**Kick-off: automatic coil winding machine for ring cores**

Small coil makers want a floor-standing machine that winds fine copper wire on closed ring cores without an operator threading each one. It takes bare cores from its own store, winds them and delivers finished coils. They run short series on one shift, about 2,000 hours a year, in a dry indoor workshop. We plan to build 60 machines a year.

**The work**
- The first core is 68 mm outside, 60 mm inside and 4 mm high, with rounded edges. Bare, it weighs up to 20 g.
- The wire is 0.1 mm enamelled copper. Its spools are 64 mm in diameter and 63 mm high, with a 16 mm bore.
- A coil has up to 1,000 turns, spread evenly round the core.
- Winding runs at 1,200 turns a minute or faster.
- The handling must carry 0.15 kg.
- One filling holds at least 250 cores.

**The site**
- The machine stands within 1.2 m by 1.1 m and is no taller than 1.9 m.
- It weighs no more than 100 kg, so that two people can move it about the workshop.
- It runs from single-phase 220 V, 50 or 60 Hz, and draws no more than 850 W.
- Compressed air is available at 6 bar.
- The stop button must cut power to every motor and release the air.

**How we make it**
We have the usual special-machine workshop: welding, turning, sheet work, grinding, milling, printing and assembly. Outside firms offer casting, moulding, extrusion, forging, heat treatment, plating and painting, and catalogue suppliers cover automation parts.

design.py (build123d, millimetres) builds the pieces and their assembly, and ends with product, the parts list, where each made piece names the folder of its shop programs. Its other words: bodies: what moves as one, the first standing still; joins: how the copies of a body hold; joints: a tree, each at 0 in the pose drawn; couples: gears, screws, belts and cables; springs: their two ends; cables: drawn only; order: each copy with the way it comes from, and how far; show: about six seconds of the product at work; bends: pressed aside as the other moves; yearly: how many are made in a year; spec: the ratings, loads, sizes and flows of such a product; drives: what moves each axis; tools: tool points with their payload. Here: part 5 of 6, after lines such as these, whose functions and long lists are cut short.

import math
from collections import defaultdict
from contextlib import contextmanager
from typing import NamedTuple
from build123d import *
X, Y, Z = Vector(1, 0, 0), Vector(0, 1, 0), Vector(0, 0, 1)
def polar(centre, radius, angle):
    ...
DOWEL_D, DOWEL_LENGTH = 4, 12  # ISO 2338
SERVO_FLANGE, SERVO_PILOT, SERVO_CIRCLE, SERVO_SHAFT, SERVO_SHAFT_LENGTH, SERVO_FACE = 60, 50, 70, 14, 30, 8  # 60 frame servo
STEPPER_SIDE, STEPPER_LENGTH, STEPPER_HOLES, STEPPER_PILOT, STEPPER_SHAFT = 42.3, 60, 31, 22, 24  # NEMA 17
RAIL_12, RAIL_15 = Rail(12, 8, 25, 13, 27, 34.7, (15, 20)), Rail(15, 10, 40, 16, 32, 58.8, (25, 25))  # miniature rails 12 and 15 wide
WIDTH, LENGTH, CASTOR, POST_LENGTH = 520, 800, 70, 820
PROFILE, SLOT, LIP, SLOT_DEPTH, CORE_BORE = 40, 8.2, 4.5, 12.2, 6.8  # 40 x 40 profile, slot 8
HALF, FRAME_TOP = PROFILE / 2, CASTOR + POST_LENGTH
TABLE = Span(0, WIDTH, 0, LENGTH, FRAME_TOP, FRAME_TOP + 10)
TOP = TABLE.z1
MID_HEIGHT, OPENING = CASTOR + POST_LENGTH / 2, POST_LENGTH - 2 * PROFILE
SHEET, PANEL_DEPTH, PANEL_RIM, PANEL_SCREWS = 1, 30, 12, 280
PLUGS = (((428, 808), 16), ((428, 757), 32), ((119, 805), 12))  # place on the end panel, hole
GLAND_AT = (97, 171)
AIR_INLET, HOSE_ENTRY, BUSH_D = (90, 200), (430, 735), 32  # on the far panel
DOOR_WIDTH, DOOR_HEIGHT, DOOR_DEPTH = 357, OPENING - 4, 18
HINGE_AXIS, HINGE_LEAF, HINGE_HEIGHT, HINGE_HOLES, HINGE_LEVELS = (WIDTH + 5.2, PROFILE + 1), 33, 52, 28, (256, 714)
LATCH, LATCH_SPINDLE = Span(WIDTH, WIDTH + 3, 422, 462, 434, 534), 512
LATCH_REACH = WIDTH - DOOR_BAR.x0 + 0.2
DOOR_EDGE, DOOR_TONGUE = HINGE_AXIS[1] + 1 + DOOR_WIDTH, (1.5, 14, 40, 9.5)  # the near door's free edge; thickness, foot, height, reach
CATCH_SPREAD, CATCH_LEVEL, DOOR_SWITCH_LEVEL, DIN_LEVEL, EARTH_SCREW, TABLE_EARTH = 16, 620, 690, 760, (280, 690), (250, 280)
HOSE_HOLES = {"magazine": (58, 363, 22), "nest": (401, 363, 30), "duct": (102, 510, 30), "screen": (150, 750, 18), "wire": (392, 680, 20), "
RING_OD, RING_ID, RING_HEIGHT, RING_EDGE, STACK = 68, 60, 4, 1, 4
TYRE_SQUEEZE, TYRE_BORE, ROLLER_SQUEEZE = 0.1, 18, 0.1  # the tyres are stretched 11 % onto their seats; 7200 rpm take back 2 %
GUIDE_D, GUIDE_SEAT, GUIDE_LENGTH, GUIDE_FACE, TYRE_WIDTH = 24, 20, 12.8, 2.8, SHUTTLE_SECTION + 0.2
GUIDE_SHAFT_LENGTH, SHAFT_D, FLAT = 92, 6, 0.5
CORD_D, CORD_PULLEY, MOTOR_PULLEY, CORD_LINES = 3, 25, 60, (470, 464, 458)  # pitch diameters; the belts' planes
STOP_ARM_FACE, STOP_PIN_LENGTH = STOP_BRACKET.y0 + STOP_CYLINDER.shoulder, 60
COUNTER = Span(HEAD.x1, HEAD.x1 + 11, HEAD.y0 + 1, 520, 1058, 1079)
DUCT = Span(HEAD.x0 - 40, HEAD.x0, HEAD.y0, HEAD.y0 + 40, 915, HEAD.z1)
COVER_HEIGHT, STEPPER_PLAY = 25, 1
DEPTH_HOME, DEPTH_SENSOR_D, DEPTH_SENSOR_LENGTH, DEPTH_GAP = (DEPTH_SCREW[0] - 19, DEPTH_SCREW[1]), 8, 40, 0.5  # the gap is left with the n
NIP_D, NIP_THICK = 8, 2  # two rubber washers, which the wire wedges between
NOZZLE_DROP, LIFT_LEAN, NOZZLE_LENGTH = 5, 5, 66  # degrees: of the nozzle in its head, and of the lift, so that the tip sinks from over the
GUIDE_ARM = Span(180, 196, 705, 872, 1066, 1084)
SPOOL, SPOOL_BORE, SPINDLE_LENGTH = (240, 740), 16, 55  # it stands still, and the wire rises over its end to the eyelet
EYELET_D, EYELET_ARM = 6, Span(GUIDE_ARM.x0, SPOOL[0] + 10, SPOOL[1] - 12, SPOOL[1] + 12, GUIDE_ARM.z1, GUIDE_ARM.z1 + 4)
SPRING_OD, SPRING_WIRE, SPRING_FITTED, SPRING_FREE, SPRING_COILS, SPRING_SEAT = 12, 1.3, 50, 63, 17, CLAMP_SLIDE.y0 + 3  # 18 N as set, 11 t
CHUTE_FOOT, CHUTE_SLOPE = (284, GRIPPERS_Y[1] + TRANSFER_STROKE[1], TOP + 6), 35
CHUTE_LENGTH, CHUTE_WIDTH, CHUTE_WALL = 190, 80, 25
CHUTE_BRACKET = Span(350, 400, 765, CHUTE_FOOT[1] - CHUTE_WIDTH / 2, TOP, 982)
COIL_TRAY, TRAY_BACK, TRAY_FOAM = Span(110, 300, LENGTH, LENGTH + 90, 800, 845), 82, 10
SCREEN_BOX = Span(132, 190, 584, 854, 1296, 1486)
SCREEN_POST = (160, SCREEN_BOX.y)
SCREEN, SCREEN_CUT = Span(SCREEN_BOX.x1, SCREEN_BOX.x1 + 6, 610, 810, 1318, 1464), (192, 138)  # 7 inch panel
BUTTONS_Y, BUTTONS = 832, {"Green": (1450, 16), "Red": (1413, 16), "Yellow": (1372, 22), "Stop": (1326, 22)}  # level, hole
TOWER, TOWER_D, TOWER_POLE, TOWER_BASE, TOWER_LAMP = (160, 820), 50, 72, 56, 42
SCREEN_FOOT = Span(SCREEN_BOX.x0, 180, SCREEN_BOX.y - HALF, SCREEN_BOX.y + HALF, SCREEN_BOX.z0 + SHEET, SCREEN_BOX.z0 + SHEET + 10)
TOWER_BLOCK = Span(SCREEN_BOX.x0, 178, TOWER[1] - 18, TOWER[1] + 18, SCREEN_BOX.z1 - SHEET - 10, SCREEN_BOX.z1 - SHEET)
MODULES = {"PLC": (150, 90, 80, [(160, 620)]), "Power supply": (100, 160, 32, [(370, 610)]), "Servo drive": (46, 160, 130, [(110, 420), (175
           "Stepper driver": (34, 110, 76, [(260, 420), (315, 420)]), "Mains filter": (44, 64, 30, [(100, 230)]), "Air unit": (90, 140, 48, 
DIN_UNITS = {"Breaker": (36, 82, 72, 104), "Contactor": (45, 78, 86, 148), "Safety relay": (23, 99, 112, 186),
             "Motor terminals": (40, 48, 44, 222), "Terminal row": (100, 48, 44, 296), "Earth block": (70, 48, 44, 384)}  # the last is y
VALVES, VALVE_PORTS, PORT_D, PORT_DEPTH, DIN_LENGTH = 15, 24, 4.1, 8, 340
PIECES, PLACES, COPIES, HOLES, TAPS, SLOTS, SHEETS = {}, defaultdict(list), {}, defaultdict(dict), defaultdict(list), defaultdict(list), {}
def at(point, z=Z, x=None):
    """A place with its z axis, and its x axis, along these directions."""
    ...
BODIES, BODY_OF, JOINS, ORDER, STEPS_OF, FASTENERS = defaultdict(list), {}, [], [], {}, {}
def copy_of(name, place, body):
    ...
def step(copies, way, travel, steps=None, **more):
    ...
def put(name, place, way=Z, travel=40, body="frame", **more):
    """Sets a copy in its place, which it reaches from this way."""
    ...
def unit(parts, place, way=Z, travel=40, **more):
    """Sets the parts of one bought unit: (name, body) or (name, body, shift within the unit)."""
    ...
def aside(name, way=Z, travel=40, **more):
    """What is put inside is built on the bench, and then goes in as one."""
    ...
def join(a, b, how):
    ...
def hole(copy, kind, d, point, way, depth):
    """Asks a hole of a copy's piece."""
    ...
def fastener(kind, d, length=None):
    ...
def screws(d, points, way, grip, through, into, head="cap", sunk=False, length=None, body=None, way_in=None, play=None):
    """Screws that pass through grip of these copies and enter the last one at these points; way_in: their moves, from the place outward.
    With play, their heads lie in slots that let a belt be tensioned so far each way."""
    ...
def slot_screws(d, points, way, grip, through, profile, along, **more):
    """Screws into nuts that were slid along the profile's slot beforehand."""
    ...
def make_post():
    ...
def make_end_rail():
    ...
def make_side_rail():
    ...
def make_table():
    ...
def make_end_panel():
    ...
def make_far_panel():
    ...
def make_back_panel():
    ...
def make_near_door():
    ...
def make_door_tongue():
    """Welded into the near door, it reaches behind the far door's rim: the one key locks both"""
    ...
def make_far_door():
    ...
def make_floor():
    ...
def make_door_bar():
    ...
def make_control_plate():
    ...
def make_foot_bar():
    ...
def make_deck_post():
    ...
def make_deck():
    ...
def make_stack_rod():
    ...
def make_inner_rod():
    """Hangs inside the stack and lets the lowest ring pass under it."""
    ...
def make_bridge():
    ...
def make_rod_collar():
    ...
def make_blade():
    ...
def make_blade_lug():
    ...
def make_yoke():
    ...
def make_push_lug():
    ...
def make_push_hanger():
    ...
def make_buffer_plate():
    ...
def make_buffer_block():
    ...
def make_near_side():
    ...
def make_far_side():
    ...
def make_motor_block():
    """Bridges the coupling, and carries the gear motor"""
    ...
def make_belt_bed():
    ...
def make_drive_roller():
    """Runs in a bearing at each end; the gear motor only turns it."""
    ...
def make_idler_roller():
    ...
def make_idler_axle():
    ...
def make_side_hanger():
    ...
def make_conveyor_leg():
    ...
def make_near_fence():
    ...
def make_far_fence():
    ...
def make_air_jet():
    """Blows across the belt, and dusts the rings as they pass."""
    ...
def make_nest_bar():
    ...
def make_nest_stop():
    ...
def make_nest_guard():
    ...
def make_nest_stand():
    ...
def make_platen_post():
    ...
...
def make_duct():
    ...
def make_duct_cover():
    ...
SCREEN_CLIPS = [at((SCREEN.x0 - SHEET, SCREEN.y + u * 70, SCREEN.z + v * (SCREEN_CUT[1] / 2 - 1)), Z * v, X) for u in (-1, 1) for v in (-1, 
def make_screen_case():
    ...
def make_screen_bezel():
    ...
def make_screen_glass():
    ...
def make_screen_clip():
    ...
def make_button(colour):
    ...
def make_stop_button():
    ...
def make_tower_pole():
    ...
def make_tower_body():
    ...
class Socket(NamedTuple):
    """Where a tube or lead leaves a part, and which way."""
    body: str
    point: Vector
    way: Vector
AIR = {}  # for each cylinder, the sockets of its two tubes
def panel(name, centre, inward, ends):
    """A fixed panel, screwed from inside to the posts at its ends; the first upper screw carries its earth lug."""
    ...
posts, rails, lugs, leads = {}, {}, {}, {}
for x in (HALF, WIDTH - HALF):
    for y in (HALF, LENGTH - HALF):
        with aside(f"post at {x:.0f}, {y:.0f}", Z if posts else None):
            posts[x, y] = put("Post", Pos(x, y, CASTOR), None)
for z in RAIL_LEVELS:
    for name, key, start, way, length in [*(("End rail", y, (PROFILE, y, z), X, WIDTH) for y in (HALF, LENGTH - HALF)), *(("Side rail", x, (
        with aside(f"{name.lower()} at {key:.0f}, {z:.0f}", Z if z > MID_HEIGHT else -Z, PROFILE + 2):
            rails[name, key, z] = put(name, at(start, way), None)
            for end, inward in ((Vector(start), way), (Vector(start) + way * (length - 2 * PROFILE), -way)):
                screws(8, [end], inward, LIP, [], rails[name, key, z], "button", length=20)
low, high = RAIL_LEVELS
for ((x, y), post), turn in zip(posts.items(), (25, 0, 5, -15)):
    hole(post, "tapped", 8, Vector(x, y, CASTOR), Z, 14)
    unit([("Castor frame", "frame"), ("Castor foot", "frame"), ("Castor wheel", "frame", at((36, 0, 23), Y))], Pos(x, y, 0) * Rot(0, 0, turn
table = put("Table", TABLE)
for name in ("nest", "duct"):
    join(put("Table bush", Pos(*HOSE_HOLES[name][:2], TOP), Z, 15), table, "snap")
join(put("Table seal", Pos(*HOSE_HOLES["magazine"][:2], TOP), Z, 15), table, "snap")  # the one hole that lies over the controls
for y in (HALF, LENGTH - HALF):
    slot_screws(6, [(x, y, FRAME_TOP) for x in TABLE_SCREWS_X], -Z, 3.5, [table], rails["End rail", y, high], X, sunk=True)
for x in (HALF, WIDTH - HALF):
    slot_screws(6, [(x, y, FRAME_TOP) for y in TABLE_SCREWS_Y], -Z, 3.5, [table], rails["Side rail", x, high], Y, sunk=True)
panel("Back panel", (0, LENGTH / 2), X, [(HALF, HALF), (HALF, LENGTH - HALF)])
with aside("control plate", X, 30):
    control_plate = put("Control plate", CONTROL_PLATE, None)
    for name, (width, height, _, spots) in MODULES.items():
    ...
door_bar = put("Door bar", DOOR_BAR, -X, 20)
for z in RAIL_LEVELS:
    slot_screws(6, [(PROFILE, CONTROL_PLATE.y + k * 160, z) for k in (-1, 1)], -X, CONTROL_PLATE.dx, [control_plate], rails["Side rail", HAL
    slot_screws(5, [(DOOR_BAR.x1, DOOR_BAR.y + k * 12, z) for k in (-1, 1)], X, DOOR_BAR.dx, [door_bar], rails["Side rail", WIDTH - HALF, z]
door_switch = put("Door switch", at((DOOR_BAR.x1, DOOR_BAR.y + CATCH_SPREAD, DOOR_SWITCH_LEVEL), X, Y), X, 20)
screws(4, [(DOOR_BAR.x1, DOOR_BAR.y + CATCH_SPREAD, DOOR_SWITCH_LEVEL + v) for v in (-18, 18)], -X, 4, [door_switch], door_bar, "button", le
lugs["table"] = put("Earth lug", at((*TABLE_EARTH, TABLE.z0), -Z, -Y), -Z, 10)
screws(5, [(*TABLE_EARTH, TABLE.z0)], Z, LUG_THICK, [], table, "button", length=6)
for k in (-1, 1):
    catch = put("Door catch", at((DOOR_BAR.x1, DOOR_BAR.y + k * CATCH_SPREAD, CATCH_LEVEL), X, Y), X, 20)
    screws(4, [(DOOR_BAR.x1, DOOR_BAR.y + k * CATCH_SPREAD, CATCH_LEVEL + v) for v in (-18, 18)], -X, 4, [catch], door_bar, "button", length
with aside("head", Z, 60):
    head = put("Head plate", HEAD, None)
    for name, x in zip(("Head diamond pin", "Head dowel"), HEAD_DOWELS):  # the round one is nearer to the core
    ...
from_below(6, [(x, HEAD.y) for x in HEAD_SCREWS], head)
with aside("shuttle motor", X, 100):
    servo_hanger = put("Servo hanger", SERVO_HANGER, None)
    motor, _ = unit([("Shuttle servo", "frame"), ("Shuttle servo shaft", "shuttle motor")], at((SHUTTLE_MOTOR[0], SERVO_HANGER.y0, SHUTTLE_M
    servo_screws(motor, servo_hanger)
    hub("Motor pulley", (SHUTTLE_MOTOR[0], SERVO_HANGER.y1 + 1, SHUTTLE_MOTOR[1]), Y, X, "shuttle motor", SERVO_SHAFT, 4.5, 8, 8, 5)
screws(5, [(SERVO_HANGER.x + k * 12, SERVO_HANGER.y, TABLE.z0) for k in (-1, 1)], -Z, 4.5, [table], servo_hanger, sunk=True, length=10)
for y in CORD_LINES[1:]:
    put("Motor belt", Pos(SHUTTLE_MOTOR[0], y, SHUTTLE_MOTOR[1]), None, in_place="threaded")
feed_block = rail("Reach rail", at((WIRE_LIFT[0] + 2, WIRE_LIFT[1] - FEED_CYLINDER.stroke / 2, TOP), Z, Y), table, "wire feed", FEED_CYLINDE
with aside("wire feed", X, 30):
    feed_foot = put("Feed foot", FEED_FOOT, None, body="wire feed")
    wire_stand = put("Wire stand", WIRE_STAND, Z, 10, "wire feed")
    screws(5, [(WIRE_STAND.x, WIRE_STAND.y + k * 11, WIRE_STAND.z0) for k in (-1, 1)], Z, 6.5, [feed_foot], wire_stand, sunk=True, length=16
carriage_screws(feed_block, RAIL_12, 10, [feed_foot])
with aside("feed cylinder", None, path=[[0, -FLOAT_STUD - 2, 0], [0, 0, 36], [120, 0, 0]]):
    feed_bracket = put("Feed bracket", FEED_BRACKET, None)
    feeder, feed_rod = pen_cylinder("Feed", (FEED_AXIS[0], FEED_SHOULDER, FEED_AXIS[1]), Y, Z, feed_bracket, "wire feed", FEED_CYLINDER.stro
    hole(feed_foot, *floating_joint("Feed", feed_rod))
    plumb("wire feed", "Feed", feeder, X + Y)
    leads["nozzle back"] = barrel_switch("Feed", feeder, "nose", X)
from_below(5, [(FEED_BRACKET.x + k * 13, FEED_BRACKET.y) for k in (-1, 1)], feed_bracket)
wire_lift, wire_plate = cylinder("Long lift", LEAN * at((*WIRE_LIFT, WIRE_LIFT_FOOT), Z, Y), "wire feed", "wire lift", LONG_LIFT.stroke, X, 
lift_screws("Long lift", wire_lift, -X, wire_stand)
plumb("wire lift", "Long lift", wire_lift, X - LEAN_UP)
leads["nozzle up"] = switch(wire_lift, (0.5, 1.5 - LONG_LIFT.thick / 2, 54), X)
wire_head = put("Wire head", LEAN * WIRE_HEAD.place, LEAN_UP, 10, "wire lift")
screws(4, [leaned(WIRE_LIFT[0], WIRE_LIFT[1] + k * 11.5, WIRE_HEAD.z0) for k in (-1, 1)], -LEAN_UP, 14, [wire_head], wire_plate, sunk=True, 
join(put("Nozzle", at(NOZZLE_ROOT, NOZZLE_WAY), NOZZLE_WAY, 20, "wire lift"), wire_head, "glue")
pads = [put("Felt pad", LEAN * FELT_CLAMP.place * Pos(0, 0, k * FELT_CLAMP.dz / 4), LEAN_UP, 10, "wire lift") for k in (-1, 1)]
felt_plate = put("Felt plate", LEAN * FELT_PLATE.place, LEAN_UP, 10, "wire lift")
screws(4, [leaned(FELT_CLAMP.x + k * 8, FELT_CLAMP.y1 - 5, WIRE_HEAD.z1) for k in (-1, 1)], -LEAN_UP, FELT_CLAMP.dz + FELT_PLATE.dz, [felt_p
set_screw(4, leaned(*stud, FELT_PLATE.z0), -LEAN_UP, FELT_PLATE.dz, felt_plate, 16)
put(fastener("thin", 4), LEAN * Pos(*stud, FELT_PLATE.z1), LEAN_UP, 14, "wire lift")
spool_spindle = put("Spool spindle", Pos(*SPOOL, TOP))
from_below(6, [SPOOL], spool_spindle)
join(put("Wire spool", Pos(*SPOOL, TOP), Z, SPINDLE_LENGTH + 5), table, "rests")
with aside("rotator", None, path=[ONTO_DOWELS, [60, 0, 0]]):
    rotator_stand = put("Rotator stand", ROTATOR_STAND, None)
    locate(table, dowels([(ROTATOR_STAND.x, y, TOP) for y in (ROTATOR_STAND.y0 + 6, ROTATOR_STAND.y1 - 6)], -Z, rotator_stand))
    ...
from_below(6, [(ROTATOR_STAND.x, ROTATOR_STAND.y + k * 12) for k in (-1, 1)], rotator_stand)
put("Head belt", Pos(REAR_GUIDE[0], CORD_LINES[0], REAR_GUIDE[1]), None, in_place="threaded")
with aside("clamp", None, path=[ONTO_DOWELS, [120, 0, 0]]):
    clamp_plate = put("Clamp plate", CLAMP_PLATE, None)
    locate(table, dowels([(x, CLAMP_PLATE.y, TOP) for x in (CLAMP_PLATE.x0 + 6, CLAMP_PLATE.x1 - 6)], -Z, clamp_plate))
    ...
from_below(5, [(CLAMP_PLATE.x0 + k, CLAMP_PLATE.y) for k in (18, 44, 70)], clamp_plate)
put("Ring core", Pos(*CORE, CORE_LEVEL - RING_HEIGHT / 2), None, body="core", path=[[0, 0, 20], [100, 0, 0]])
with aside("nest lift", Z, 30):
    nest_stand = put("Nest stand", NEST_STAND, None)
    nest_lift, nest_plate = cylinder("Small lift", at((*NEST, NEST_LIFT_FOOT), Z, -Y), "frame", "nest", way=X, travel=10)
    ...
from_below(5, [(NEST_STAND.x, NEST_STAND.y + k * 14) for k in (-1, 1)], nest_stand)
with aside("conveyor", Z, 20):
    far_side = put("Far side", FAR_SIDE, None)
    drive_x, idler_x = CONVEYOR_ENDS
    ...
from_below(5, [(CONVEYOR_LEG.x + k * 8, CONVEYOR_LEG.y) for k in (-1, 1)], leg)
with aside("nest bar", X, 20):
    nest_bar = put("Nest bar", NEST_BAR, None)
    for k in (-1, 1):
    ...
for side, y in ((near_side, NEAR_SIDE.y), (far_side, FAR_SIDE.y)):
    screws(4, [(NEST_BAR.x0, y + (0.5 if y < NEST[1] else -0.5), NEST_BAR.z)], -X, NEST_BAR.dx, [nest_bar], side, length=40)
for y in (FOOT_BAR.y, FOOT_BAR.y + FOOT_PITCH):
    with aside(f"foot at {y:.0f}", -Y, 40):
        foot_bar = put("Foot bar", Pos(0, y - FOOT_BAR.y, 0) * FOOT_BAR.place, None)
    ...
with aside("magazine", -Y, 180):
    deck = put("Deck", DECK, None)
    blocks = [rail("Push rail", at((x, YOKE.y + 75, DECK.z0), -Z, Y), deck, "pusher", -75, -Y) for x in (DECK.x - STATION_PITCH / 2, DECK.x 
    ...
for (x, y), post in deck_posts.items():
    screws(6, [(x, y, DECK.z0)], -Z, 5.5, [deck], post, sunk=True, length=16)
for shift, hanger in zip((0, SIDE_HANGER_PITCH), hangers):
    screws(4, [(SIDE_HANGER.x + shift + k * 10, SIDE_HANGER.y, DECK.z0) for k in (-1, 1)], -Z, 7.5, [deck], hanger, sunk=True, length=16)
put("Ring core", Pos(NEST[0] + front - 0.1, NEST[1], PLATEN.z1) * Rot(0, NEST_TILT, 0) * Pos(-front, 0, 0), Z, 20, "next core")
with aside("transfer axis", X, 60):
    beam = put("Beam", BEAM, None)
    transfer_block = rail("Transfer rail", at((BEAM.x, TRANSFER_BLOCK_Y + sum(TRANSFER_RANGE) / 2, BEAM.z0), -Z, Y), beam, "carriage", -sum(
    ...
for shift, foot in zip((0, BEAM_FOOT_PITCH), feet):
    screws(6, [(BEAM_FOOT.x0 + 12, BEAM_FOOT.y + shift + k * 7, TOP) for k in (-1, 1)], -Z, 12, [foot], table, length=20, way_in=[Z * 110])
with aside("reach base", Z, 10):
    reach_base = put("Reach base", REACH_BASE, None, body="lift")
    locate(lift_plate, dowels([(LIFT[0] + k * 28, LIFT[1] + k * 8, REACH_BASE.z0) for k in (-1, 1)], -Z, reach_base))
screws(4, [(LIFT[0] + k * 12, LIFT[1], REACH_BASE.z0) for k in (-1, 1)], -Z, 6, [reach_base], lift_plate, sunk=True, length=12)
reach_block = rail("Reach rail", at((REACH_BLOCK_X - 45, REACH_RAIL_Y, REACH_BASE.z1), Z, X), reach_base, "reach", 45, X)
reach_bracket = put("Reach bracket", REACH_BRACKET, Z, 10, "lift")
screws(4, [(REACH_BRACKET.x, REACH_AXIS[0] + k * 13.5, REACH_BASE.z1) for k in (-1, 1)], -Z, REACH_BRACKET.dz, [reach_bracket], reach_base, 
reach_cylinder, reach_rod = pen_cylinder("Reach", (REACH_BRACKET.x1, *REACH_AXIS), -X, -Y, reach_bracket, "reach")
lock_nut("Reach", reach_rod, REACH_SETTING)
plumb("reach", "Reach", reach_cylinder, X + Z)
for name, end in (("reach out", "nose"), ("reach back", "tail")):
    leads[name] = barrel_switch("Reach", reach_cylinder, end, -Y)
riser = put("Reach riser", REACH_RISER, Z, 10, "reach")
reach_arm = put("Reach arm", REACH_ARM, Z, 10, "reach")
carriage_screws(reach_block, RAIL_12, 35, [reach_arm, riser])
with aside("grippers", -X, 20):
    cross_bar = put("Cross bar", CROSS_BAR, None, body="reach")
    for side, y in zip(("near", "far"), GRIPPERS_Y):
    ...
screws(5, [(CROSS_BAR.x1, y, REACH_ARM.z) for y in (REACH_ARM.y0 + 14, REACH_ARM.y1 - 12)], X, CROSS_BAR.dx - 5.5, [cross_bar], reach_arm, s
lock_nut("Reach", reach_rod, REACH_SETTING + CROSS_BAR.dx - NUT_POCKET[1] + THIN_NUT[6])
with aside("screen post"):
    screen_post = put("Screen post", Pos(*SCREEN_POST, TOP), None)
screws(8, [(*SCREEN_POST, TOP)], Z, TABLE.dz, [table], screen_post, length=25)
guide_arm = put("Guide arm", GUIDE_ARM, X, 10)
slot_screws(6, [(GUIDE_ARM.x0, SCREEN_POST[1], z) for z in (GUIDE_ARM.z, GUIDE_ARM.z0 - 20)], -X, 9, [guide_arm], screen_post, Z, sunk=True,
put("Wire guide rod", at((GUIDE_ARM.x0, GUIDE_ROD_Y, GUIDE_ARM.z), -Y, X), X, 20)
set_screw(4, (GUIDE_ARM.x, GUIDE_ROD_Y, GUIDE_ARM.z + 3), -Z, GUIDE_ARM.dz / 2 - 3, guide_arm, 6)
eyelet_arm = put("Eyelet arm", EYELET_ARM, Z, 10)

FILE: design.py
screws(4, [(GUIDE_ARM.x, EYELET_ARM.y + k * 6, GUIDE_ARM.z1) for k in (-1, 1)], -Z, EYELET_ARM.dz, [eyelet_arm], guide_arm, length=12)
join(put("Eyelet", Pos(*SPOOL, EYELET_ARM.z1), Z, 8), eyelet_arm, "glue")
box = put("Screen box", at((SCREEN_BOX.x1, SCREEN_BOX.y, SCREEN_BOX.z), -X, -Y), Z, 10)
foot = put("Screen foot", SCREEN_FOOT, -X, 50)
screws(8, [(*SCREEN_POST, SCREEN_BOX.z0)], -Z, SCREEN_FOOT.dz + SHEET, [foot, box], screen_post, "button", length=25)
tower_block = put("Tower block", TOWER_BLOCK, -X, 50)
hole(box, "plain", 14, Vector(*TOWER, SCREEN_BOX.z1), -Z, SHEET)
hole(tower_block, "tapped", 14, Vector(*TOWER, TOWER_BLOCK.z1), -Z, TOWER_BLOCK.dz)
lamps = TOWER_POLE + 6 + TOWER_BASE
unit([("Tower pole", "frame"), ("Tower body", "frame"), ("Tower green lamp", "frame", Pos(0, 0, lamps)), ("Tower red lamp", "frame", Pos(0, 0, lamps + TOWER_LAMP + 2))], Pos(*TOWER, SCREEN_BOX.z1), Z, 14)
case, *_ = unit([("Screen case", "frame"), ("Screen bezel", "frame"), ("Screen glass", "frame", Pos(SCREEN.dx / 2 - 0.25, 0, 2))], SCREEN.place, X, 34)
for place in SCREEN_CLIPS:
    join(put("Screen clip", place, None, path=[list(Plane(place).z_dir * 4), [-50, 0, 0]]), case, "clamp")
for colour, (z, d) in BUTTONS.items():
    put(f"{colour} button", at((SCREEN_BOX.x1, BUTTONS_Y, z), X), X, 32)
    put(f"Back nut M{d}", at((SCREEN_BOX.x1 - SHEET, BUTTONS_Y, z), -X), -X, 32)
back = put("Screen back", SCREEN_BOX.but(x0=SCREEN_BOX.x0 - SHEET, x1=SCREEN_BOX.x0), -X, 10)
for copy, span in ((foot, SCREEN_FOOT), (tower_block, TOWER_BLOCK)):
    screws(4, [(SCREEN_BOX.x0, span.y + k * 13, span.z) for k in (-1, 1)], X, SHEET, [back], copy, "button", length=8)


# ---- Valve ports
def valve_port(number, port):
    """Where one of a valve's two outlets opens, on the manifold."""
    width, _, depth, _ = MODULES["Valve manifold"]
    return width * ((number + 0.5) / VALVES - 0.5), VALVE_PORTS * (port - 0.5), depth


for number in (list(AIR).index("clamp"), VALVES - 1):  # clamp and jet take one outlet each; the port's collet grips a plug in the other
    join(put("Port plug", COPIES["Valve manifold-1"] * Pos(valve_port(number, 1)), X, PORT_DEPTH + 2), "Valve manifold-1", "press")

# ---- Floor, panels and doors
floor = put("Floor", Pos(WIDTH / 2, LENGTH / 2, low - HALF), None, path=[[0, 0, PROFILE + 4], [0, -LENGTH, 0]])
for y, way in ((HALF, -Y), (LENGTH - HALF, Y)):
    slot_screws(5, [Vector(WIDTH / 2 + k * 150, y, low) - way * HALF for k in (-1, 1)], way, SHEET, [floor], rails["End rail", y, low], X, head="button", way_in=[way * -14, Z * 40])
panels = {name: panel(name, (WIDTH / 2, y), inward, [(x, y + inward.Y * HALF) for x in (HALF, WIDTH - HALF)]) for name, y, inward in (("End panel", 0, Y), ("Far panel", LENGTH, -Y))}
for (x, z), d in PLUGS:
    join(put(f"Blanking plug {d} mm", at((x, 0, z), -Y), -Y, 6), panels["End panel"], "snap")
join(put("Grommet", at((HOSE_ENTRY[0], LENGTH, HOSE_ENTRY[1]), Y), Y, 6), panels["Far panel"], "snap")
for (x, z), y, way in ((GLAND_AT, 0, -Y), (AIR_INLET, LENGTH, Y)):
    put("Gland", at((x, y, z), way), way, 12)
    put("Back nut M16", at(Vector(x, y, z) - way * SHEET, -way), -way, 60)
for side, y, way, post in (("far", LENGTH - HINGE_AXIS[1], -Y, posts[WIDTH - HALF, LENGTH - HALF]), ("near", HINGE_AXIS[1], Y, posts[WIDTH - HALF, HALF])):
    body, leaves = f"{side} door", []
    hooked_in = {"turn": {"at": [WIDTH, DOOR_EDGE, MID_HEIGHT], "axis": list(Z), "angle": 18}} if side == "near" else {}
    with aside(body, X, 60, **hooked_in):
        door = put(f"{side.title()} door", at(Vector(WIDTH, y, MID_HEIGHT) + way * (1 + DOOR_WIDTH / 2), -X, -Y), None, body=body)
        if side == "near":
            join(put("Door tongue", at((WIDTH - DOOR_DEPTH, DOOR_EDGE - SHEET - DOOR_TONGUE[0], LATCH.z), Y, X), -X, 20, body), door, "weld")
        for z in HINGE_LEVELS:
            leaves.append(unit([("Frame leaf", "frame"), ("Door leaf", body)], at((HINGE_AXIS[0], y, z), X.cross(way), X), X, 10))
            points = [Vector(WIDTH - SHEET, y, z + k * HINGE_HOLES / 2) + way * (HALF + 1) for k in (-1, 1)]
            screws(5, points, -X, 5 + SHEET, [leaves[-1][1], door], None, "flat", length=12)
            if body not in lugs:
                lugs[body] = put("Earth lug", at(points[1], -X, way), -X, 8, body)
                points[1] -= X * LUG_THICK
            step([copy_of(fastener("nut", 5), at(point, -X), body) for point in points], -X, 8)
        if side == "far":
            latch, spindle = unit([("Latch body", body, LATCH.place), ("Latch spindle", "latch", at((WIDTH, LATCH.y, LATCH_SPINDLE), X, Y))], Location(), X, 50)
            screws(3, [(WIDTH, LATCH.y, z) for z in (LATCH.z0 + 6, LATCH.z1 - 6)], X, SHEET, [door], latch, "button", length=4)
    for z, (leaf, _) in zip(HINGE_LEVELS, leaves):
        slot_screws(5, [Vector(WIDTH, y, z + k * HINGE_HOLES / 2) - way * (HALF + 1) for k in (-1, 1)], -X, 5, [leaf], post, Z, head="flat")
    if side == "far":
        through_door = [X * -30, Y * -200]
        put("Latch cam", at((WIDTH - LATCH_REACH, LATCH.y, LATCH_SPINDLE), X, Y), None, body="latch", path=[list(move) for move in through_door])
        screws(6, [(WIDTH - LATCH_REACH - 2.8, LATCH.y, LATCH_SPINDLE)], X, 0.2, [], spindle, "button", length=10, way_in=through_door)

# ---- Outfeed
with aside("chute", Y, 60):
    chute_bracket = put("Chute bracket", Pos(CHUTE_BRACKET.x, CHUTE_BRACKET.y, TOP), None)
    join(put("Chute", Pos(CHUTE_FOOT) * Rot(0, -CHUTE_SLOPE, 0) * Pos(CHUTE_LENGTH / 2, 0, 0), Y, 20), chute_bracket, "weld")
screws(5, [(CHUTE_BRACKET.x + k * 16, CHUTE_BRACKET.y0 + 10, TOP) for k in (-1, 1)], -Z, 2, [chute_bracket], table, "button", length=10)
coil_tray = put("Coil tray", Pos(COIL_TRAY.x, COIL_TRAY.y, COIL_TRAY.z0), Y, 30)
slot_screws(5, [(COIL_TRAY.x + k * 60, LENGTH, high) for k in (-1, 1)], -Y, SHEET, [coil_tray], rails["End rail", LENGTH - HALF, high], X, head="button")

join(put("Tray foam", Pos(COIL_TRAY.x, COIL_TRAY.y, COIL_TRAY.z0 + SHEET + TRAY_FOAM / 2), None, path=[[0, 1, 0], [0, 0, 90]]), coil_tray, "glue")

put("Mains plug", Pos(-430, 380, 9) * Rot(0, 0, 80), Z, 20)


def copies(name, shape):
    return [place * shape for place in PLACES[name]]


if __name__ == "__main__":
    assembly = Compound(children=[
        *copies("Post", make_post()),  # Post
        *copies("End rail", make_end_rail()),  # End rail
        *copies("Side rail", make_side_rail()),  # Side rail
        *copies("Table", make_table()),  # Table
        *copies("Control plate", make_control_plate()),  # Control plate
        *copies("Door bar", make_door_bar()),  # Door bar
        *copies("Head plate", make_head_plate()),  # Head plate
        *copies("Loop stud", make_loop_stud()),  # Loop stud
        *copies("Spindle housing", make_spindle_housing()),  # Spindle housing
        *copies("Guide shaft", make_guide_shaft()),  # Guide shaft
        *copies("Guide wheel", make_guide_wheel()),  # Guide wheel
        *copies("Guide pulley", make_guide_pulley()),  # Guide pulley
        *copies("Opening arm", make_opening_arm()),  # Opening arm
        *copies("Shaft collar", make_shaft_collar()),  # Shaft collar
        *copies("Stop bracket", make_stop_bracket()),  # Stop bracket
        *copies("Stop arm", make_stop_arm()),  # Stop arm
        *copies("Shuttle", make_shuttle()),  # Shuttle
        *copies("Shuttle tongue", make_shuttle_tongue()),  # Shuttle tongue
        *copies("Loop plate", make_loop_plate()),  # Loop plate
        *copies("Column", make_column()),  # Column
        *copies("Cutter bracket", make_cutter_bracket()),  # Cutter bracket
        *copies("Knife", make_knife()),  # Knife
        *copies("Anvil", make_anvil()),  # Anvil
        *copies("Tool shelf", make_tool_shelf()),  # Tool shelf
        *copies("Rod block", make_rod_block()),  # Rod block
        *copies("Tool top", make_tool_top()),  # Tool top
        *copies("Depth block", make_depth_block()),  # Depth block
        *copies("Depth fork", make_depth_fork()),  # Depth fork
        *copies("Hook", make_hook()),  # Hook
        *copies("Keeper rod", make_keeper_rod()),  # Keeper rod
        *copies("Belt cover", make_belt_cover()),  # Belt cover
        *copies("Opening bracket", make_opening_bracket()),  # Opening bracket
        *copies("Servo hanger", make_servo_hanger()),  # Servo hanger
        *copies("Motor pulley", make_motor_pulley()),  # Motor pulley
        *copies("Feed foot", make_feed_foot()),  # Feed foot
        *copies("Wire stand", make_wire_stand()),  # Wire stand
        *copies("Feed bracket", make_feed_bracket()),  # Feed bracket
        *copies("Wire head", make_wire_head()),  # Wire head
        *copies("Felt plate", make_felt_plate()),  # Felt plate
        *copies("Rotator stand", make_rotator_stand()),  # Rotator stand
        *copies("Pitch motor plate", make_pitch_motor_plate()),  # Pitch motor plate
        *copies("Roller block", make_roller_block()),  # Roller block
        *copies("Roller shaft", make_roller_shaft()),  # Roller shaft
        *copies("Idler sleeve", make_idler_sleeve()),  # Idler sleeve
        *copies("Belt idler", make_belt_idler()),  # Belt idler
        *copies("Clamp plate", make_clamp_plate()),  # Clamp plate
        *copies("Clamp bed", make_clamp_bed()),  # Clamp bed
        *copies("Clamp slide", make_clamp_slide()),  # Clamp slide
        *copies("Pressure knob", make_pressure_knob()),  # Pressure knob
        *copies("Clamp spring", make_clamp_spring()),  # Clamp spring
        *copies("Clamp arm", make_clamp_arm()),  # Clamp arm
        *copies("Nest stand", make_nest_stand()),  # Nest stand
        *copies("Platen post", make_platen_post()),  # Platen post
        *copies("Platen", make_platen()),  # Platen
        *copies("Far side", make_far_side()),  # Far side
        *copies("Drive roller", make_drive_roller()),  # Drive roller
        *copies("Belt bed", make_belt_bed()),  # Belt bed
        *copies("Idler roller", make_idler_roller()),  # Idler roller
        *copies("Idler axle", make_idler_axle()),  # Idler axle
        *copies("Near side", make_near_side()),  # Near side
        *copies("Conveyor leg", make_conveyor_leg()),  # Conveyor leg
        *copies("Side hanger", make_side_hanger()),  # Side hanger
        *copies("Near fence", make_near_fence()),  # Near fence
        *copies("Far fence", make_far_fence()),  # Far fence
        *copies("Air jet", make_air_jet()),  # Air jet
        *copies("Nest bar", make_nest_bar()),  # Nest bar
        *copies("Nest stop", make_nest_stop()),  # Nest stop
        *copies("Nest guard", make_nest_guard()),  # Nest guard
        *copies("Deck", make_deck()),  # Deck
        *copies("Yoke", make_yoke()),  # Yoke
        *copies("Push lug", make_push_lug()),  # Push lug
        *copies("Push hanger", make_push_hanger()),  # Push hanger
        *copies("Buffer plate", make_buffer_plate()),  # Buffer plate
        *copies("Buffer block", make_buffer_block()),  # Buffer block
        *copies("Foot bar", make_foot_bar()),  # Foot bar
        *copies("Deck post", make_deck_post()),  # Deck post
        *copies("Blade lug", make_blade_lug()),  # Blade lug
        *copies("Blade", make_blade()),  # Blade
        *copies("Stack rod", make_stack_rod()),  # Stack rod
        *copies("Bridge", make_bridge()),  # Bridge
        *copies("Rod collar", make_rod_collar()),  # Rod collar
        *copies("Inner rod", make_inner_rod()),  # Inner rod
        *copies("Beam", make_beam()),  # Beam
        *copies("End stop", make_end_stop()),  # End stop
        *copies("Beam foot", make_beam_foot()),  # Beam foot
        *copies("Motor plate", make_motor_plate()),  # Motor plate
        *copies("Beam spacer", make_beam_spacer()),  # Beam spacer
        *copies("Beam tie", make_beam_tie()),  # Beam tie
        *copies("Carrier", make_carrier()),  # Carrier
        *copies("Lift stand", make_lift_stand()),  # Lift stand
        *copies("Belt arm", make_belt_arm()),  # Belt arm
        *copies("Belt clamp", make_belt_clamp()),  # Belt clamp
        *copies("Reach base", make_reach_base()),  # Reach base
        *copies("Reach bracket", make_reach_bracket()),  # Reach bracket
        *copies("Reach riser", make_reach_riser()),  # Reach riser
        *copies("Reach arm", make_reach_arm()),  # Reach arm
        *copies("Cross bar", make_cross_bar()),  # Cross bar
        *copies("Gripper pad", make_gripper_pad()),  # Gripper pad
        *copies("Finger holder", make_finger_holder()),  # Finger holder
        *copies("Upper finger", make_upper_finger()),  # Upper finger
        *copies("Lower finger", make_lower_finger()),  # Lower finger
        *copies("Screen post", make_screen_post()),  # Screen post
        *copies("Guide arm", make_guide_arm()),  # Guide arm
        *copies("Wire guide rod", make_wire_guide_rod()),  # Wire guide rod
        *copies("Screen box", make_screen_box()),  # Screen box
        *copies("Screen foot", make_screen_foot()),  # Screen foot
        *copies("Tower block", make_tower_block()),  # Tower block
        *copies("Screen back", make_screen_back()),  # Screen back
        *copies("Floor", make_floor()),  # Floor
        *copies("End panel", make_end_panel()),  # End panel
        *copies("Far panel", make_far_panel()),  # Far panel
        *copies("Back panel", make_back_panel()),  # Back panel
        *copies("Far door", make_far_door()),  # Far door
        *copies("Near door", make_near_door()),  # Near door
        *copies("Door tongue", make_door_tongue()),  # Door tongue
        *copies("Motor block", make_motor_block()),  # Motor block
        *copies("Spool spindle", make_spool_spindle()),  # Spool spindle
        *copies("Eyelet arm", make_eyelet_arm()),  # Eyelet arm
        *copies("Home flag", make_home_flag()),  # Home flag
        *copies("Chute", make_chute()),  # Chute
        *copies("Chute bracket", make_chute_bracket()),  # Chute bracket
        *copies("Coil tray", make_coil_tray()),  # Coil tray
        *copies("Castor frame", make_castor_frame()),  # Castor frame
        *copies("Castor foot", make_castor_foot()),  # Castor foot
        *copies("Castor wheel", make_castor_wheel()),  # Castor wheel
        *copies("Table bush", make_table_bush()),  # Table bush
        *copies("Slot nut M6", make_slot_nut(6)),  # Slot nut M6
        *copies("PLC", make_module("PLC")),  # PLC
        *copies("Power supply", make_module("Power supply")),  # Power supply
        *copies("Servo drive", make_module("Servo drive")),  # Servo drive
        *copies("Stepper driver", make_module("Stepper driver")),  # Stepper driver
        *copies("Mains filter", make_module("Mains filter")),  # Mains filter
        *copies("Air unit", make_module("Air unit")),  # Air unit
        *copies("Valve manifold", make_module("Valve manifold")),  # Valve manifold
        *copies("Earth lug", make_earth_lug()),  # Earth lug
        *copies("Hat rail", make_hat_rail()),  # Hat rail
        *copies("Breaker", make_din_unit("Breaker")),  # Breaker
        *copies("Contactor", make_din_unit("Contactor")),  # Contactor
        *copies("Safety relay", make_din_unit("Safety relay")),  # Safety relay
        *copies("Terminal row", make_din_unit("Terminal row")),  # Terminal row
        *copies("Slot nut M5", make_slot_nut(5)),  # Slot nut M5
        *copies("Door switch", make_door_switch()),  # Door switch
        *copies("Door catch", make_door_catch()),  # Door catch
        *copies("Head dowel", make_pin(6, 20)),  # Head dowel
        *copies("Head diamond pin", make_diamond_pin(6, 20)),  # Head diamond pin
        *copies("F696 outer ring", make_bearing_outer("F696")),  # F696 outer ring
        *copies("F696 inner ring", make_bearing_inner("F696")),  # F696 inner ring
        *copies("Guide tyre", make_ring(GUIDE_D, TYRE_BORE, TYRE_WIDTH)),  # Guide tyre
        *copies("Turn counter", make_turn_counter()),  # Turn counter
        *copies("Mark sensor", make_mark_sensor()),  # Mark sensor
        *copies("Short rail", make_rail("Short rail")),  # Short rail
        *copies("Carriage size 12", make_carriage(RAIL_12)),  # Carriage size 12
        *copies("Stop cylinder", make_cylinder("Stop")),  # Stop cylinder
        *copies("Stop piston rod", make_piston_rod("Stop")),  # Stop piston rod
        *copies("Flow control", make_flow_control()),  # Flow control
        *copies("Magnet switch", make_magnet_switch()),  # Magnet switch
        *copies("Stop pin", make_pin(4, STOP_PIN_LENGTH)),  # Stop pin
        *copies("Slider", make_slider()),  # Slider
        *copies("Cutter cylinder", make_cylinder("Cutter")),  # Cutter cylinder
        *copies("Cutter piston rod", make_piston_rod("Cutter")),  # Cutter piston rod
        *copies("Knife pad", make_knife_pad()),  # Knife pad
        *copies("Hook cylinder", make_cylinder("Hook")),  # Hook cylinder
        *copies("Hook piston rod", make_piston_rod("Hook")),  # Hook piston rod
        *copies("Keeper cylinder", make_cylinder("Keeper")),  # Keeper cylinder
        *copies("Keeper piston rod", make_piston_rod("Keeper")),  # Keeper piston rod
        *copies("Depth screw", make_depth_screw()),  # Depth screw
        *copies("Depth nut", make_depth_nut()),  # Depth nut
        *copies("Stepper caps", make_stepper_caps()),  # Stepper caps
        *copies("Stepper stator", make_stepper_stator()),  # Stepper stator
        *copies("Stepper shaft", make_motor_shaft(5, 30, STEPPER_SHAFT, 16)),  # Stepper shaft
        *copies("Small pulley bore 5", make_small_pulley(5)),  # Small pulley bore 5
        *copies("Small pulley bore 6", make_small_pulley(6)),  # Small pulley bore 6
        *copies("Depth belt", make_flat_belt("Depth belt")),  # Depth belt
        *copies("Hook collar", make_hook_collar()),  # Hook collar
        *copies("Cover spacer", make_ring(6, 3.2, COVER_HEIGHT - SHEET)),  # Cover spacer
        *copies("Opening cylinder", make_cylinder("Opening")),  # Opening cylinder
        *copies("Opening piston rod", make_piston_rod("Opening")),  # Opening piston rod
        *copies("Duct", make_duct()),  # Duct
        *copies("Duct cover", make_duct_cover()),  # Duct cover
        *copies("Shuttle servo", make_servo("Shuttle")),  # Shuttle servo
        *copies("Shuttle servo shaft", make_motor_shaft(SERVO_SHAFT, 30, SERVO_SHAFT_LENGTH, 25)),  # Shuttle servo shaft
        *copies("Motor belt", make_round_belt("Motor belt", CORD_LINES[1], MOTOR_CORD)),  # Motor belt
        *copies("Reach rail", make_rail("Reach rail")),  # Reach rail

        *copies("Feed cylinder", make_cylinder("Feed")),  # Feed cylinder
        *copies("Feed piston rod", make_piston_rod("Feed")),  # Feed piston rod
        *copies("Small lift cylinder", make_cylinder("Small lift")),  # Small lift cylinder
        *copies("Small lift piston rod", make_piston_rod("Small lift")),  # Small lift piston rod
        *copies("Nozzle", make_ring(3, 0.6, NOZZLE_LENGTH)),  # Nozzle
        *copies("Felt pad", make_felt_pad()),  # Felt pad
        *copies("Wire spool", make_wire_spool()),  # Wire spool
        *copies("Core roller", make_core_roller()),  # Core roller
        *copies("Shim", make_ring(8.6, SHAFT_D, 0.5)),  # Shim
        *copies("Pitch belt", make_flat_belt("Pitch belt")),  # Pitch belt
        *copies("Head belt", make_round_belt("Head belt", CORD_LINES[0], HEAD_CORD)),  # Head belt
        *copies("Clamp cylinder", make_cylinder("Clamp")),  # Clamp cylinder
        *copies("Clamp piston rod", make_piston_rod("Clamp")),  # Clamp piston rod
        *copies("Spring washer", make_ring(SPRING_OD, 5.3, 1)),  # Spring washer
        *copies("Micrometer", make_micrometer()),  # Micrometer
        *copies("Ring core", make_rounded_ring(RING_OD, RING_ID, RING_HEIGHT, RING_EDGE)),  # Ring core
        *copies("Gearmotor", make_gearmotor()),  # Gearmotor
        *copies("Gearmotor shaft", make_motor_shaft(8, 15, 21, 14)),  # Gearmotor shaft
        *copies("F688 outer ring", make_bearing_outer("F688")),  # F688 outer ring
        *copies("F688 inner ring", make_bearing_inner("F688")),  # F688 inner ring
        *copies("Conveyor belt", make_flat_belt("Conveyor belt")),  # Conveyor belt
        *copies("Straight fitting", make_straight_fitting()),  # Straight fitting
        *copies("Ring sensor", make_ring_sensor()),  # Ring sensor
        *copies("Back nut M6", make_back_nut(6)),  # Back nut M6
        *copies("Push rail", make_rail("Push rail")),  # Push rail
        *copies("Push cylinder", make_cylinder("Push")),  # Push cylinder
        *copies("Push piston rod", make_piston_rod("Push")),  # Push piston rod
        *copies("Shock absorber", make_shock_absorber()),  # Shock absorber
        *copies("Back nut M10", make_back_nut(10)),  # Back nut M10
        *copies("Transfer rail", make_rail("Transfer rail")),  # Transfer rail
        *copies("Carriage size 15", make_carriage(RAIL_15)),  # Carriage size 15
        *copies("End buffer", make_end_buffer()),  # End buffer
        *copies("Transfer servo", make_servo("Transfer")),  # Transfer servo
        *copies("Transfer servo shaft", make_motor_shaft(SERVO_SHAFT, 30, SERVO_SHAFT_LENGTH, 25)),  # Transfer servo shaft
        *copies("Transfer pulley", make_transfer_pulley()),  # Transfer pulley
        *copies("Transfer idler hub", make_transfer_idler_hub()),  # Transfer idler hub
        *copies("Transfer idler", make_transfer_idler()),  # Transfer idler
        *copies("Transfer belt", make_flat_belt("Transfer belt")),  # Transfer belt
        *copies("Big lift cylinder", make_cylinder("Big lift")),  # Big lift cylinder
        *copies("Big lift piston rod", make_piston_rod("Big lift")),  # Big lift piston rod
        *copies("Home sensor", make_home_sensor()),  # Home sensor
        *copies("Reach cylinder", make_cylinder("Reach")),  # Reach cylinder
        *copies("Reach piston rod", make_piston_rod("Reach")),  # Reach piston rod
        *copies("Gripper body", make_gripper_body()),  # Gripper body
        *copies("Gripper guide", make_gripper_guide()),  # Gripper guide
        *copies("Gripper pinion", make_pin(PINION_D, 8.9)),  # Gripper pinion
        *copies("Gripper jaw", make_gripper_jaw()),  # Gripper jaw
        *copies("Tower pole", make_tower_pole()),  # Tower pole
        *copies("Tower body", make_tower_body()),  # Tower body
        *copies("Tower green lamp", make_ring(TOWER_D, TOWER_D - 4, TOWER_LAMP - 1)),  # Tower green lamp
        *copies("Tower red lamp", make_ring(TOWER_D, TOWER_D - 4, TOWER_LAMP - 1)),  # Tower red lamp
        *copies("Screen case", make_screen_case()),  # Screen case
        *copies("Screen bezel", make_screen_bezel()),  # Screen bezel
        *copies("Screen glass", make_screen_glass()),  # Screen glass
        *copies("Screen clip", make_screen_clip()),  # Screen clip
        *copies("Green button", make_button("Green")),  # Green button
        *copies("Back nut M16", make_back_nut(16)),  # Back nut M16
        *copies("Red button", make_button("Red")),  # Red button
        *copies("Yellow button", make_button("Yellow")),  # Yellow button
        *copies("Back nut M22", make_back_nut(22)),  # Back nut M22
        *copies("Stop button", make_stop_button()),  # Stop button
        *copies("Blanking plug 16 mm", make_plug(16)),  # Blanking plug 16 mm
        *copies("Blanking plug 32 mm", make_plug(32)),  # Blanking plug 32 mm
        *copies("Blanking plug 12 mm", make_plug(12)),  # Blanking plug 12 mm
        *copies("Grommet", make_plug(BUSH_D, 26)),  # Grommet
        *copies("Gland", make_gland()),  # Gland
        *copies("Frame leaf", make_frame_leaf()),  # Frame leaf
        *copies("Door leaf", make_door_leaf()),  # Door leaf
        *copies("Latch body", make_latch_body()),  # Latch body
        *copies("Latch spindle", make_latch_spindle()),  # Latch spindle
        *copies("Latch cam", make_latch_cam()),  # Latch cam
        *copies("Mains plug", make_mains_plug()),  # Mains plug
        *copies("Table seal", make_table_seal()),  # Table seal
        *copies("Motor terminals", make_din_unit("Motor terminals")),  # Motor terminals
        *copies("Earth block", make_din_unit("Earth block")),  # Earth block
        *copies("Dowel", make_pin(DOWEL_D, DOWEL_LENGTH)),  # Dowel
        *copies("Diamond pin", make_diamond_pin(DOWEL_D, DOWEL_LENGTH)),  # Diamond pin
        *copies("Nip washer", make_rounded_ring(NIP_D, 3.2, NIP_THICK, 0.8)),  # Nip washer
        *copies("Nose nut M12", make_nose_nut(12)),  # Nose nut M12
        *copies("Nose nut M16", make_nose_nut(16)),  # Nose nut M16
        *copies("Floating joint", make_floating_joint()),  # Floating joint
        *copies("Barrel switch 10", make_barrel_switch(10)),  # Barrel switch 10
        *copies("Barrel switch 16", make_barrel_switch(16)),  # Barrel switch 16
        *copies("Long lift cylinder", make_cylinder("Long lift")),  # Long lift cylinder
        *copies("Long lift piston rod", make_piston_rod("Long lift")),  # Long lift piston rod
        *copies("Eyelet", make_eyelet()),  # Eyelet
        *copies("Coupling", make_coupling()),  # Coupling
        *copies("Tray foam", make_tray_foam()),  # Tray foam
        *copies("Depth sensor", make_depth_sensor()),  # Depth sensor
        *copies("Back nut M8", make_back_nut(8)),  # Back nut M8
        *copies("Port plug", make_port_plug()),  # Port plug
        *copies("Button screw M3x30", make_fastener("Button screw M3x30")),  # Button screw M3x30
        *copies("Button screw M3x4", make_fastener("Button screw M3x4")),  # Button screw M3x4
        *copies("Button screw M3x8", make_fastener("Button screw M3x8")),  # Button screw M3x8
        *copies("Button screw M4x10", make_fastener("Button screw M4x10")),  # Button screw M4x10
        *copies("Button screw M4x6", make_fastener("Button screw M4x6")),  # Button screw M4x6
        *copies("Button screw M4x8", make_fastener("Button screw M4x8")),  # Button screw M4x8
        *copies("Button screw M5x10", make_fastener("Button screw M5x10")),  # Button screw M5x10
        *copies("Button screw M5x12", make_fastener("Button screw M5x12")),  # Button screw M5x12
        *copies("Button screw M5x14", make_fastener("Button screw M5x14")),  # Button screw M5x14
        *copies("Button screw M5x16", make_fastener("Button screw M5x16")),  # Button screw M5x16
        *copies("Button screw M5x6", make_fastener("Button screw M5x6")),  # Button screw M5x6
        *copies("Button screw M6x10", make_fastener("Button screw M6x10")),  # Button screw M6x10
        *copies("Button screw M6x14", make_fastener("Button screw M6x14")),  # Button screw M6x14
        *copies("Button screw M8x20", make_fastener("Button screw M8x20")),  # Button screw M8x20
        *copies("Button screw M8x25", make_fastener("Button screw M8x25")),  # Button screw M8x25
        *copies("Cap screw M3x10", make_fastener("Cap screw M3x10")),  # Cap screw M3x10
        *copies("Cap screw M3x12", make_fastener("Cap screw M3x12")),  # Cap screw M3x12
        *copies("Cap screw M3x16", make_fastener("Cap screw M3x16")),  # Cap screw M3x16
        *copies("Cap screw M3x25", make_fastener("Cap screw M3x25")),  # Cap screw M3x25
        *copies("Cap screw M3x30", make_fastener("Cap screw M3x30")),  # Cap screw M3x30
        *copies("Cap screw M3x35", make_fastener("Cap screw M3x35")),  # Cap screw M3x35
        *copies("Cap screw M3x40", make_fastener("Cap screw M3x40")),  # Cap screw M3x40
        *copies("Cap screw M3x8", make_fastener("Cap screw M3x8")),  # Cap screw M3x8
        *copies("Cap screw M4x10", make_fastener("Cap screw M4x10")),  # Cap screw M4x10
        *copies("Cap screw M4x12", make_fastener("Cap screw M4x12")),  # Cap screw M4x12
        *copies("Cap screw M4x16", make_fastener("Cap screw M4x16")),  # Cap screw M4x16
        *copies("Cap screw M4x20", make_fastener("Cap screw M4x20")),  # Cap screw M4x20
        *copies("Cap screw M4x30", make_fastener("Cap screw M4x30")),  # Cap screw M4x30
        *copies("Cap screw M4x35", make_fastener("Cap screw M4x35")),  # Cap screw M4x35
        *copies("Cap screw M4x40", make_fastener("Cap screw M4x40")),  # Cap screw M4x40
        *copies("Cap screw M4x45", make_fastener("Cap screw M4x45")),  # Cap screw M4x45
        *copies("Cap screw M4x60", make_fastener("Cap screw M4x60")),  # Cap screw M4x60
        *copies("Cap screw M4x65", make_fastener("Cap screw M4x65")),  # Cap screw M4x65
        *copies("Cap screw M5x10", make_fastener("Cap screw M5x10")),  # Cap screw M5x10
        *copies("Cap screw M5x12", make_fastener("Cap screw M5x12")),  # Cap screw M5x12
        *copies("Cap screw M5x16", make_fastener("Cap screw M5x16")),  # Cap screw M5x16
        *copies("Cap screw M5x20", make_fastener("Cap screw M5x20")),  # Cap screw M5x20
        *copies("Cap screw M5x25", make_fastener("Cap screw M5x25")),  # Cap screw M5x25
        *copies("Cap screw M5x30", make_fastener("Cap screw M5x30")),  # Cap screw M5x30
        *copies("Cap screw M5x40", make_fastener("Cap screw M5x40")),  # Cap screw M5x40
        *copies("Cap screw M5x60", make_fastener("Cap screw M5x60")),  # Cap screw M5x60
        *copies("Cap screw M5x70", make_fastener("Cap screw M5x70")),  # Cap screw M5x70
        *copies("Cap screw M6x12", make_fastener("Cap screw M6x12")),  # Cap screw M6x12
        *copies("Cap screw M6x14", make_fastener("Cap screw M6x14")),  # Cap screw M6x14
        *copies("Cap screw M6x16", make_fastener("Cap screw M6x16")),  # Cap screw M6x16
        *copies("Cap screw M6x20", make_fastener("Cap screw M6x20")),  # Cap screw M6x20
        *copies("Cap screw M6x30", make_fastener("Cap screw M6x30")),  # Cap screw M6x30
        *copies("Cap screw M8x25", make_fastener("Cap screw M8x25")),  # Cap screw M8x25
        *copies("Cap screw M8x30", make_fastener("Cap screw M8x30")),  # Cap screw M8x30
        *copies("Countersunk screw M3x10", make_fastener("Countersunk screw M3x10")),  # Countersunk screw M3x10
        *copies("Countersunk screw M3x8", make_fastener("Countersunk screw M3x8")),  # Countersunk screw M3x8
        *copies("Countersunk screw M4x35", make_fastener("Countersunk screw M4x35")),  # Countersunk screw M4x35
        *copies("Countersunk screw M5x12", make_fastener("Countersunk screw M5x12")),  # Countersunk screw M5x12
        *copies("Countersunk screw M5x16", make_fastener("Countersunk screw M5x16")),  # Countersunk screw M5x16
        *copies("Nut M5", make_fastener("Nut M5")),  # Nut M5
        *copies("Set screw M3x3", make_fastener("Set screw M3x3")),  # Set screw M3x3
        *copies("Set screw M3x4", make_fastener("Set screw M3x4")),  # Set screw M3x4
        *copies("Set screw M3x5", make_fastener("Set screw M3x5")),  # Set screw M3x5
        *copies("Set screw M3x6", make_fastener("Set screw M3x6")),  # Set screw M3x6
        *copies("Set screw M4x16", make_fastener("Set screw M4x16")),  # Set screw M4x16
        *copies("Set screw M4x6", make_fastener("Set screw M4x6")),  # Set screw M4x6
        *copies("Set screw M4x8", make_fastener("Set screw M4x8")),  # Set screw M4x8
        *copies("Set screw M5x6", make_fastener("Set screw M5x6")),  # Set screw M5x6
        *copies("Set screw M5x8", make_fastener("Set screw M5x8")),  # Set screw M5x8
        *copies("Thin nut M4", make_fastener("Thin nut M4")),  # Thin nut M4
        *copies("Thin nut M6", make_fastener("Thin nut M6")),  # Thin nut M6
        *copies("Thin nut M8", make_fastener("Thin nut M8")),  # Thin nut M8
    ])


# ================================================================ Tubes and cables
# Mains 220 V, 10 A: plug, residual-current breaker C10, filter; from there to the 24 V supply, and through two poles of the contactor to the servo drives (8.5 A peak each).
# 24 V, 8.8 A, from the supply over the terminal row: PLC 0.4 A, screen 0.3 A, tower 0.2 A, sensors 0.4 A, safety relay and contactor 0.3 A;
#   and through the contactor's third pole to the motor terminals: two stepper drivers 2 A each, conveyor motor 0.7 A (1.8 A peak, on a relay terminal), 15 valves 0.6 A.
# Shuttle servo and transfer servo: a power and an encoder cable each to its drive. Pitch and depth stepper: four cores each to its driver. The PLC's four pulse axes feed these.
# PLC inputs: turn counter, two mark sensors, the light beam at the nest, the home sensors of transfer and depth stop, 17 magnet switches, green and red button, pressure switch, safety relay. PLC outputs: valves, conveyor relay, tower.
#   No step starts before the switches report the last one done: the carriage runs only with the reach back, the shuttle only when it is shut, the core clamped, and reach, hook and keeper away.
# The stop button and the switch of the locked far door break both channels of the safety relay, which drops the contactor, and with it every motor and valve, the drives' torque-off inputs
#   and the dump valve, and tells the PLC. Only the yellow button resets it, through the contactor's mirror contact.
# Air, 0.6 MPa: inlet, filter regulator, manifold; two 4 mm tubes to each cylinder, one to the clamp and one to the jet, whose valves have their second outlet plugged.
# Earth: the lead's core to the earth block; from there one wire each, on a terminal of its own, to both drives (and in their cables to the motors), filter, supply, plate, table,
#   the three panels and both doors. The panels' screws bond the frame.
# Cables of several cores are drawn as one
BLUE, ORANGE, CLEAR, LEAD, PALE, EARTH = "#1268d6 plastic", "#d9662b plastic", "#d5d9de plastic", "black rubber", "#8f918b plastic", "#9db52c plastic"
CABLES = []


def on(body, *points):
    return [(body, Vector(point)) for point in points]


def fixed(*points):
    return on("frame", *points)


def socket(copy, point, way):
    place = COPIES[copy]
    return Socket(BODY_OF[copy], (place * Pos(point)).position, Plane(place * at(point, way)).z_dir)


def ways(points):
    """The direction of a smooth line at each of its points."""
    runs = [(b - a).normalized() for a, b in zip(points, points[1:])]
    return [(a + b).normalized() for a, b in zip(runs[:1] + runs, runs + runs[-1:])]


def cable(d, finish, start, *stations):
    """From a socket along runs of (body, point) or of sockets, to a socket."""
    *runs, end = stations
    line = [start, *(spot for run in runs for spot in run), end._replace(way=-end.way)]
    smooth = ways([spot[1] for spot in line])
    CABLES.append({"d": d, "finish": finish, "through": [[spot[0], [round(v, 1) for v in spot[1]], [round(v, 3) for v in (spot[2] if len(spot) > 2 else way)]] for spot, way in zip(line, smooth)]})


def twin(*route):
    """The two cores of a switch's lead, side by side."""
    cable(1.4, PALE, *route)
    middle = CABLES.pop()
    for offset in (-0.7, 0.7):
        line, side = [], Vector(1, 2, 3)
        for body, point, way in middle["through"]:
            side = (side - Vector(way) * side.dot(Vector(way))).normalized()
            line.append([body, [round(v, 1) for v in Vector(point) + side * offset], way])
        CABLES.append({**middle, "through": line})


def loom(count, line, wrap=0, pitch=4.2):
    """Gives the lines of so many cables side by side; wrap: the number of points over which blue spiral wrap holds them."""
    rings = [(pitch / 2 / math.sin(math.pi / count), count)] if count < 7 else [(0, 1), (pitch, 6), (2 * pitch, count - 7)]
    seats = [polar((0, 0), r, 360 * k / n) for r, n in rings for k in range(n)]
    frames, side = [], Vector(1, 2, 3)
    for (body, point), way in zip(line, ways([point for _, point in line])):
        side = (side - way * side.dot(way)).normalized()
        frames.append((body, point, way, side))
    if wrap:
        first, *middle, last = [Socket(*frame[:3]) for frame in frames[:wrap]]
        cable(round(2 * max(r for r, n in rings if n) + pitch + 1), BLUE, first, middle, last._replace(way=-last.way))
    return iter([[Socket(body, point + side * u + way.cross(side) * v, way) for body, point, way, side in frames] for u, v in seats])

def through_table(name, *below):
    x, y, _ = HOSE_HOLES[name]
    return fixed((x, y, TOP + 2), (x, y, TABLE.z0 - 4), (x, y, TABLE.z0 - 24), *below)


USED = defaultdict(int)


def terminal(name, copy=1, row=1):
    """The next free terminal in a control unit's upper or lower row, and the point in front of it."""
    k = USED[name, copy, row] = USED[name, copy, row] + 1
    width, height, depth, _ = (MODULES | DIN_UNITS)[name]
    count = terminal_count(width)
    spot = (5 * ((k - 1) % count - (count - 1) / 2), *((row * (height / 2 - 10), depth + 6) if name in MODULES else (row * 0.4 * height, 0.7 * depth)))
    return front_of(socket(f"{name}-{copy}", spot, Z))


def front_of(end):
    return fixed((AISLE, end.point.Y + 30, min(end.point.Z + 40, DIN_LEVEL + 30))), end


def valve(number, port):
    return front_of(socket("Valve manifold-1", valve_port(number, port), Z))


def tubes(job, finish, *looms, first=([], [])):
    """A cylinder's two tubes, each with its own start, along these looms to its valve."""
    for port, (start, own) in enumerate(zip(AIR[job], first)):
        cable(4, finish, start, own, *map(next, looms), *valve(list(AIR).index(job), port))


def link(d, start, end, finish=LEAD):
    """A cable between two terminals on the control plate."""
    a, b = start[1], end[1]
    cable(d, finish, a, fixed(Vector(AISLE - 10, *tuple((a.point + b.point) / 2)[1:])), b)


def sensed(name, *runs):
    """A magnet switch's lead, along these runs to its input."""
    twin(leads[name], *runs, *terminal("PLC"))


AISLE = 225  # cables hang this far out, clear of the deepest unit
DUCT_X, DUCT_Y, _ = HOSE_HOLES["duct"]

# ---- Head
in_duct = loom(15, fixed((DUCT_X, DUCT_Y, DUCT.z1 - 15), (DUCT_X, DUCT_Y, DUCT.z)) + through_table("duct", (135, 510, 790), (AISLE, 500, 740)), pitch=4.6)
to_keeper = loom(3, fixed((330, 496, 1396), (308, 503, 1419), (267, 511, 1426), (212, 511, 1401), (169, 511, 1343), (140, 511, 1270), (108, 511, 1208)), 7)
tubes("keeper", BLUE, to_keeper, in_duct, first=(fixed((333, 493, 1262), (338, 492, 1350)), []))
sensed("keeper up", fixed((340, 504, 1356)), next(to_keeper), next(in_duct))
to_hook = loom(3, fixed((292, 508, 1345), (279, 505, 1386), (243, 505, 1401), (203, 505, 1378), (168, 503, 1318), (143, 502, 1260), (112, 503, 1208)), 7)
tubes("hook", BLUE, to_hook, in_duct, first=(fixed((286, 501, 1260), (291, 502, 1312)), []))
sensed("hook up", fixed((299, 505, 1304)), next(to_hook), next(in_duct))
to_cylinders = loom(7, fixed((176, 466, 1222), (158, 474, 1248), (132, 490, 1240), (110, 504, 1208)), 4)
tubes("opening", CLEAR, to_cylinders, in_duct, first=(fixed((205, 446, 1190)), fixed((205, 448, 1212))))
tubes("slider stop", BLUE, to_cylinders, in_duct, first=(fixed((184, 452, 1188)), fixed((184, 404, 1176), (184, 446, 1196))))
for name in ("shuttle open", "shuttle shut"):
    x, y, _ = leads[name].point
    sensed(name, fixed((x, y, 1230), (255, y, 1242), (205, y - 2, 1220)), next(to_cylinders), next(in_duct))
sensed("stop pin back", fixed((222, 368, 1132), (196, 368, 1150), (174, 410, 1182), (176, 448, 1200)), next(to_cylinders), next(in_duct))
STEPPER_SOCKET = (STEPPER_SIDE / 2 + 5, 0, 4.5 - STEPPER_LENGTH), X
cable(5, BLUE, socket("Stepper caps-1", *STEPPER_SOCKET), fixed((228, 508, 1241), (178, 520, 1230), (128, 520, 1220)), next(in_duct), *terminal("Stepper driver", 2))
cable(4, BLUE, socket(jet_fitting, (0, 0, 15), Z), fixed((107, 448, 1106)), [Socket("frame", Vector(DUCT_X, DUCT.y0 - 8, 1122), Y), Socket("frame", Vector(DUCT_X, DUCT.y0 + 1, 1122), Y)], next(in_duct)[1:], *valve(VALVES - 1, 0))
behind_head = loom(7, fixed((205, 585, 960)) + through_table("head", (AISLE, 560, 760)))
to_cutter = loom(3, fixed((282, 662, 1132), (298, 674, 1104), (296, 660, 1072), (268, 624, 1054), (235, 598, 1030)))
tubes("cutter", ORANGE, to_cutter, behind_head)
sensed("cutter open", fixed((290, 644, 1127)), next(to_cutter), next(behind_head))
cable(3, PALE, socket(counter, (0, 8, -COUNTER.dz / 2), -Z), fixed((278, 514, 1034), (262, 516, 1010), (258, 520, 974), (230, 550, 964)), next(behind_head), *terminal("PLC"))
for name, bend in (("joint", (216, 528, 982)), ("slider", (236, 528, 958))):
    cable(3, PALE, socket(marks[name], (0, 14, 11), Y), fixed(bend), next(behind_head), *terminal("PLC"))
cable(3, PALE, socket(depth_sensor, (0, 0, -DEPTH_SENSOR_LENGTH), -Z), fixed((305, 568, 1163), (290, 594, 1163), (268, 602, 1152), (250, 594, 1100), (224, 586, 1030)),
      next(behind_head), *terminal("PLC", row=-1))
under_feed = loom(6, through_table("wire", (340, 660, 780)))
to_lift = loom(3, on("wire feed", (392, 772, 1000)) + fixed((400, 740, 965), (394, 690, 940)))
tubes("wire lift", BLUE, to_lift, under_feed, first=(on("wire feed", (382, 778, 1026)), []))
sensed("nozzle up", on("wire feed", (366, 750, 1014)), next(to_lift), next(under_feed))
to_feed = loom(3, fixed((376, 625, 944), (390, 668, 932)))
tubes("wire feed", BLUE, to_feed, under_feed, first=(fixed((345, 586, 942)), fixed((322, 470, 940), (330, 520, 946), (352, 574, 950))))
sensed("nozzle back", fixed((346, 540, 924), (360, 586, 936)), next(to_feed), next(under_feed))
under_clamp = loom(2, fixed((452, 486, 930)) + through_table("clamp", (400, 470, 790)))
tubes("clamp", BLUE, under_clamp)
sensed("core clamped", fixed((424, 476, 950)), next(under_clamp))
SERVO_SOCKETS = {name: (((SERVO_FLANGE / 2 + 12, 6, 26 - length), X), ((SERVO_FLANGE / 2 + 12, -13, 10 - length), X)) for name, (_, length, *_) in SERVOS.items()}
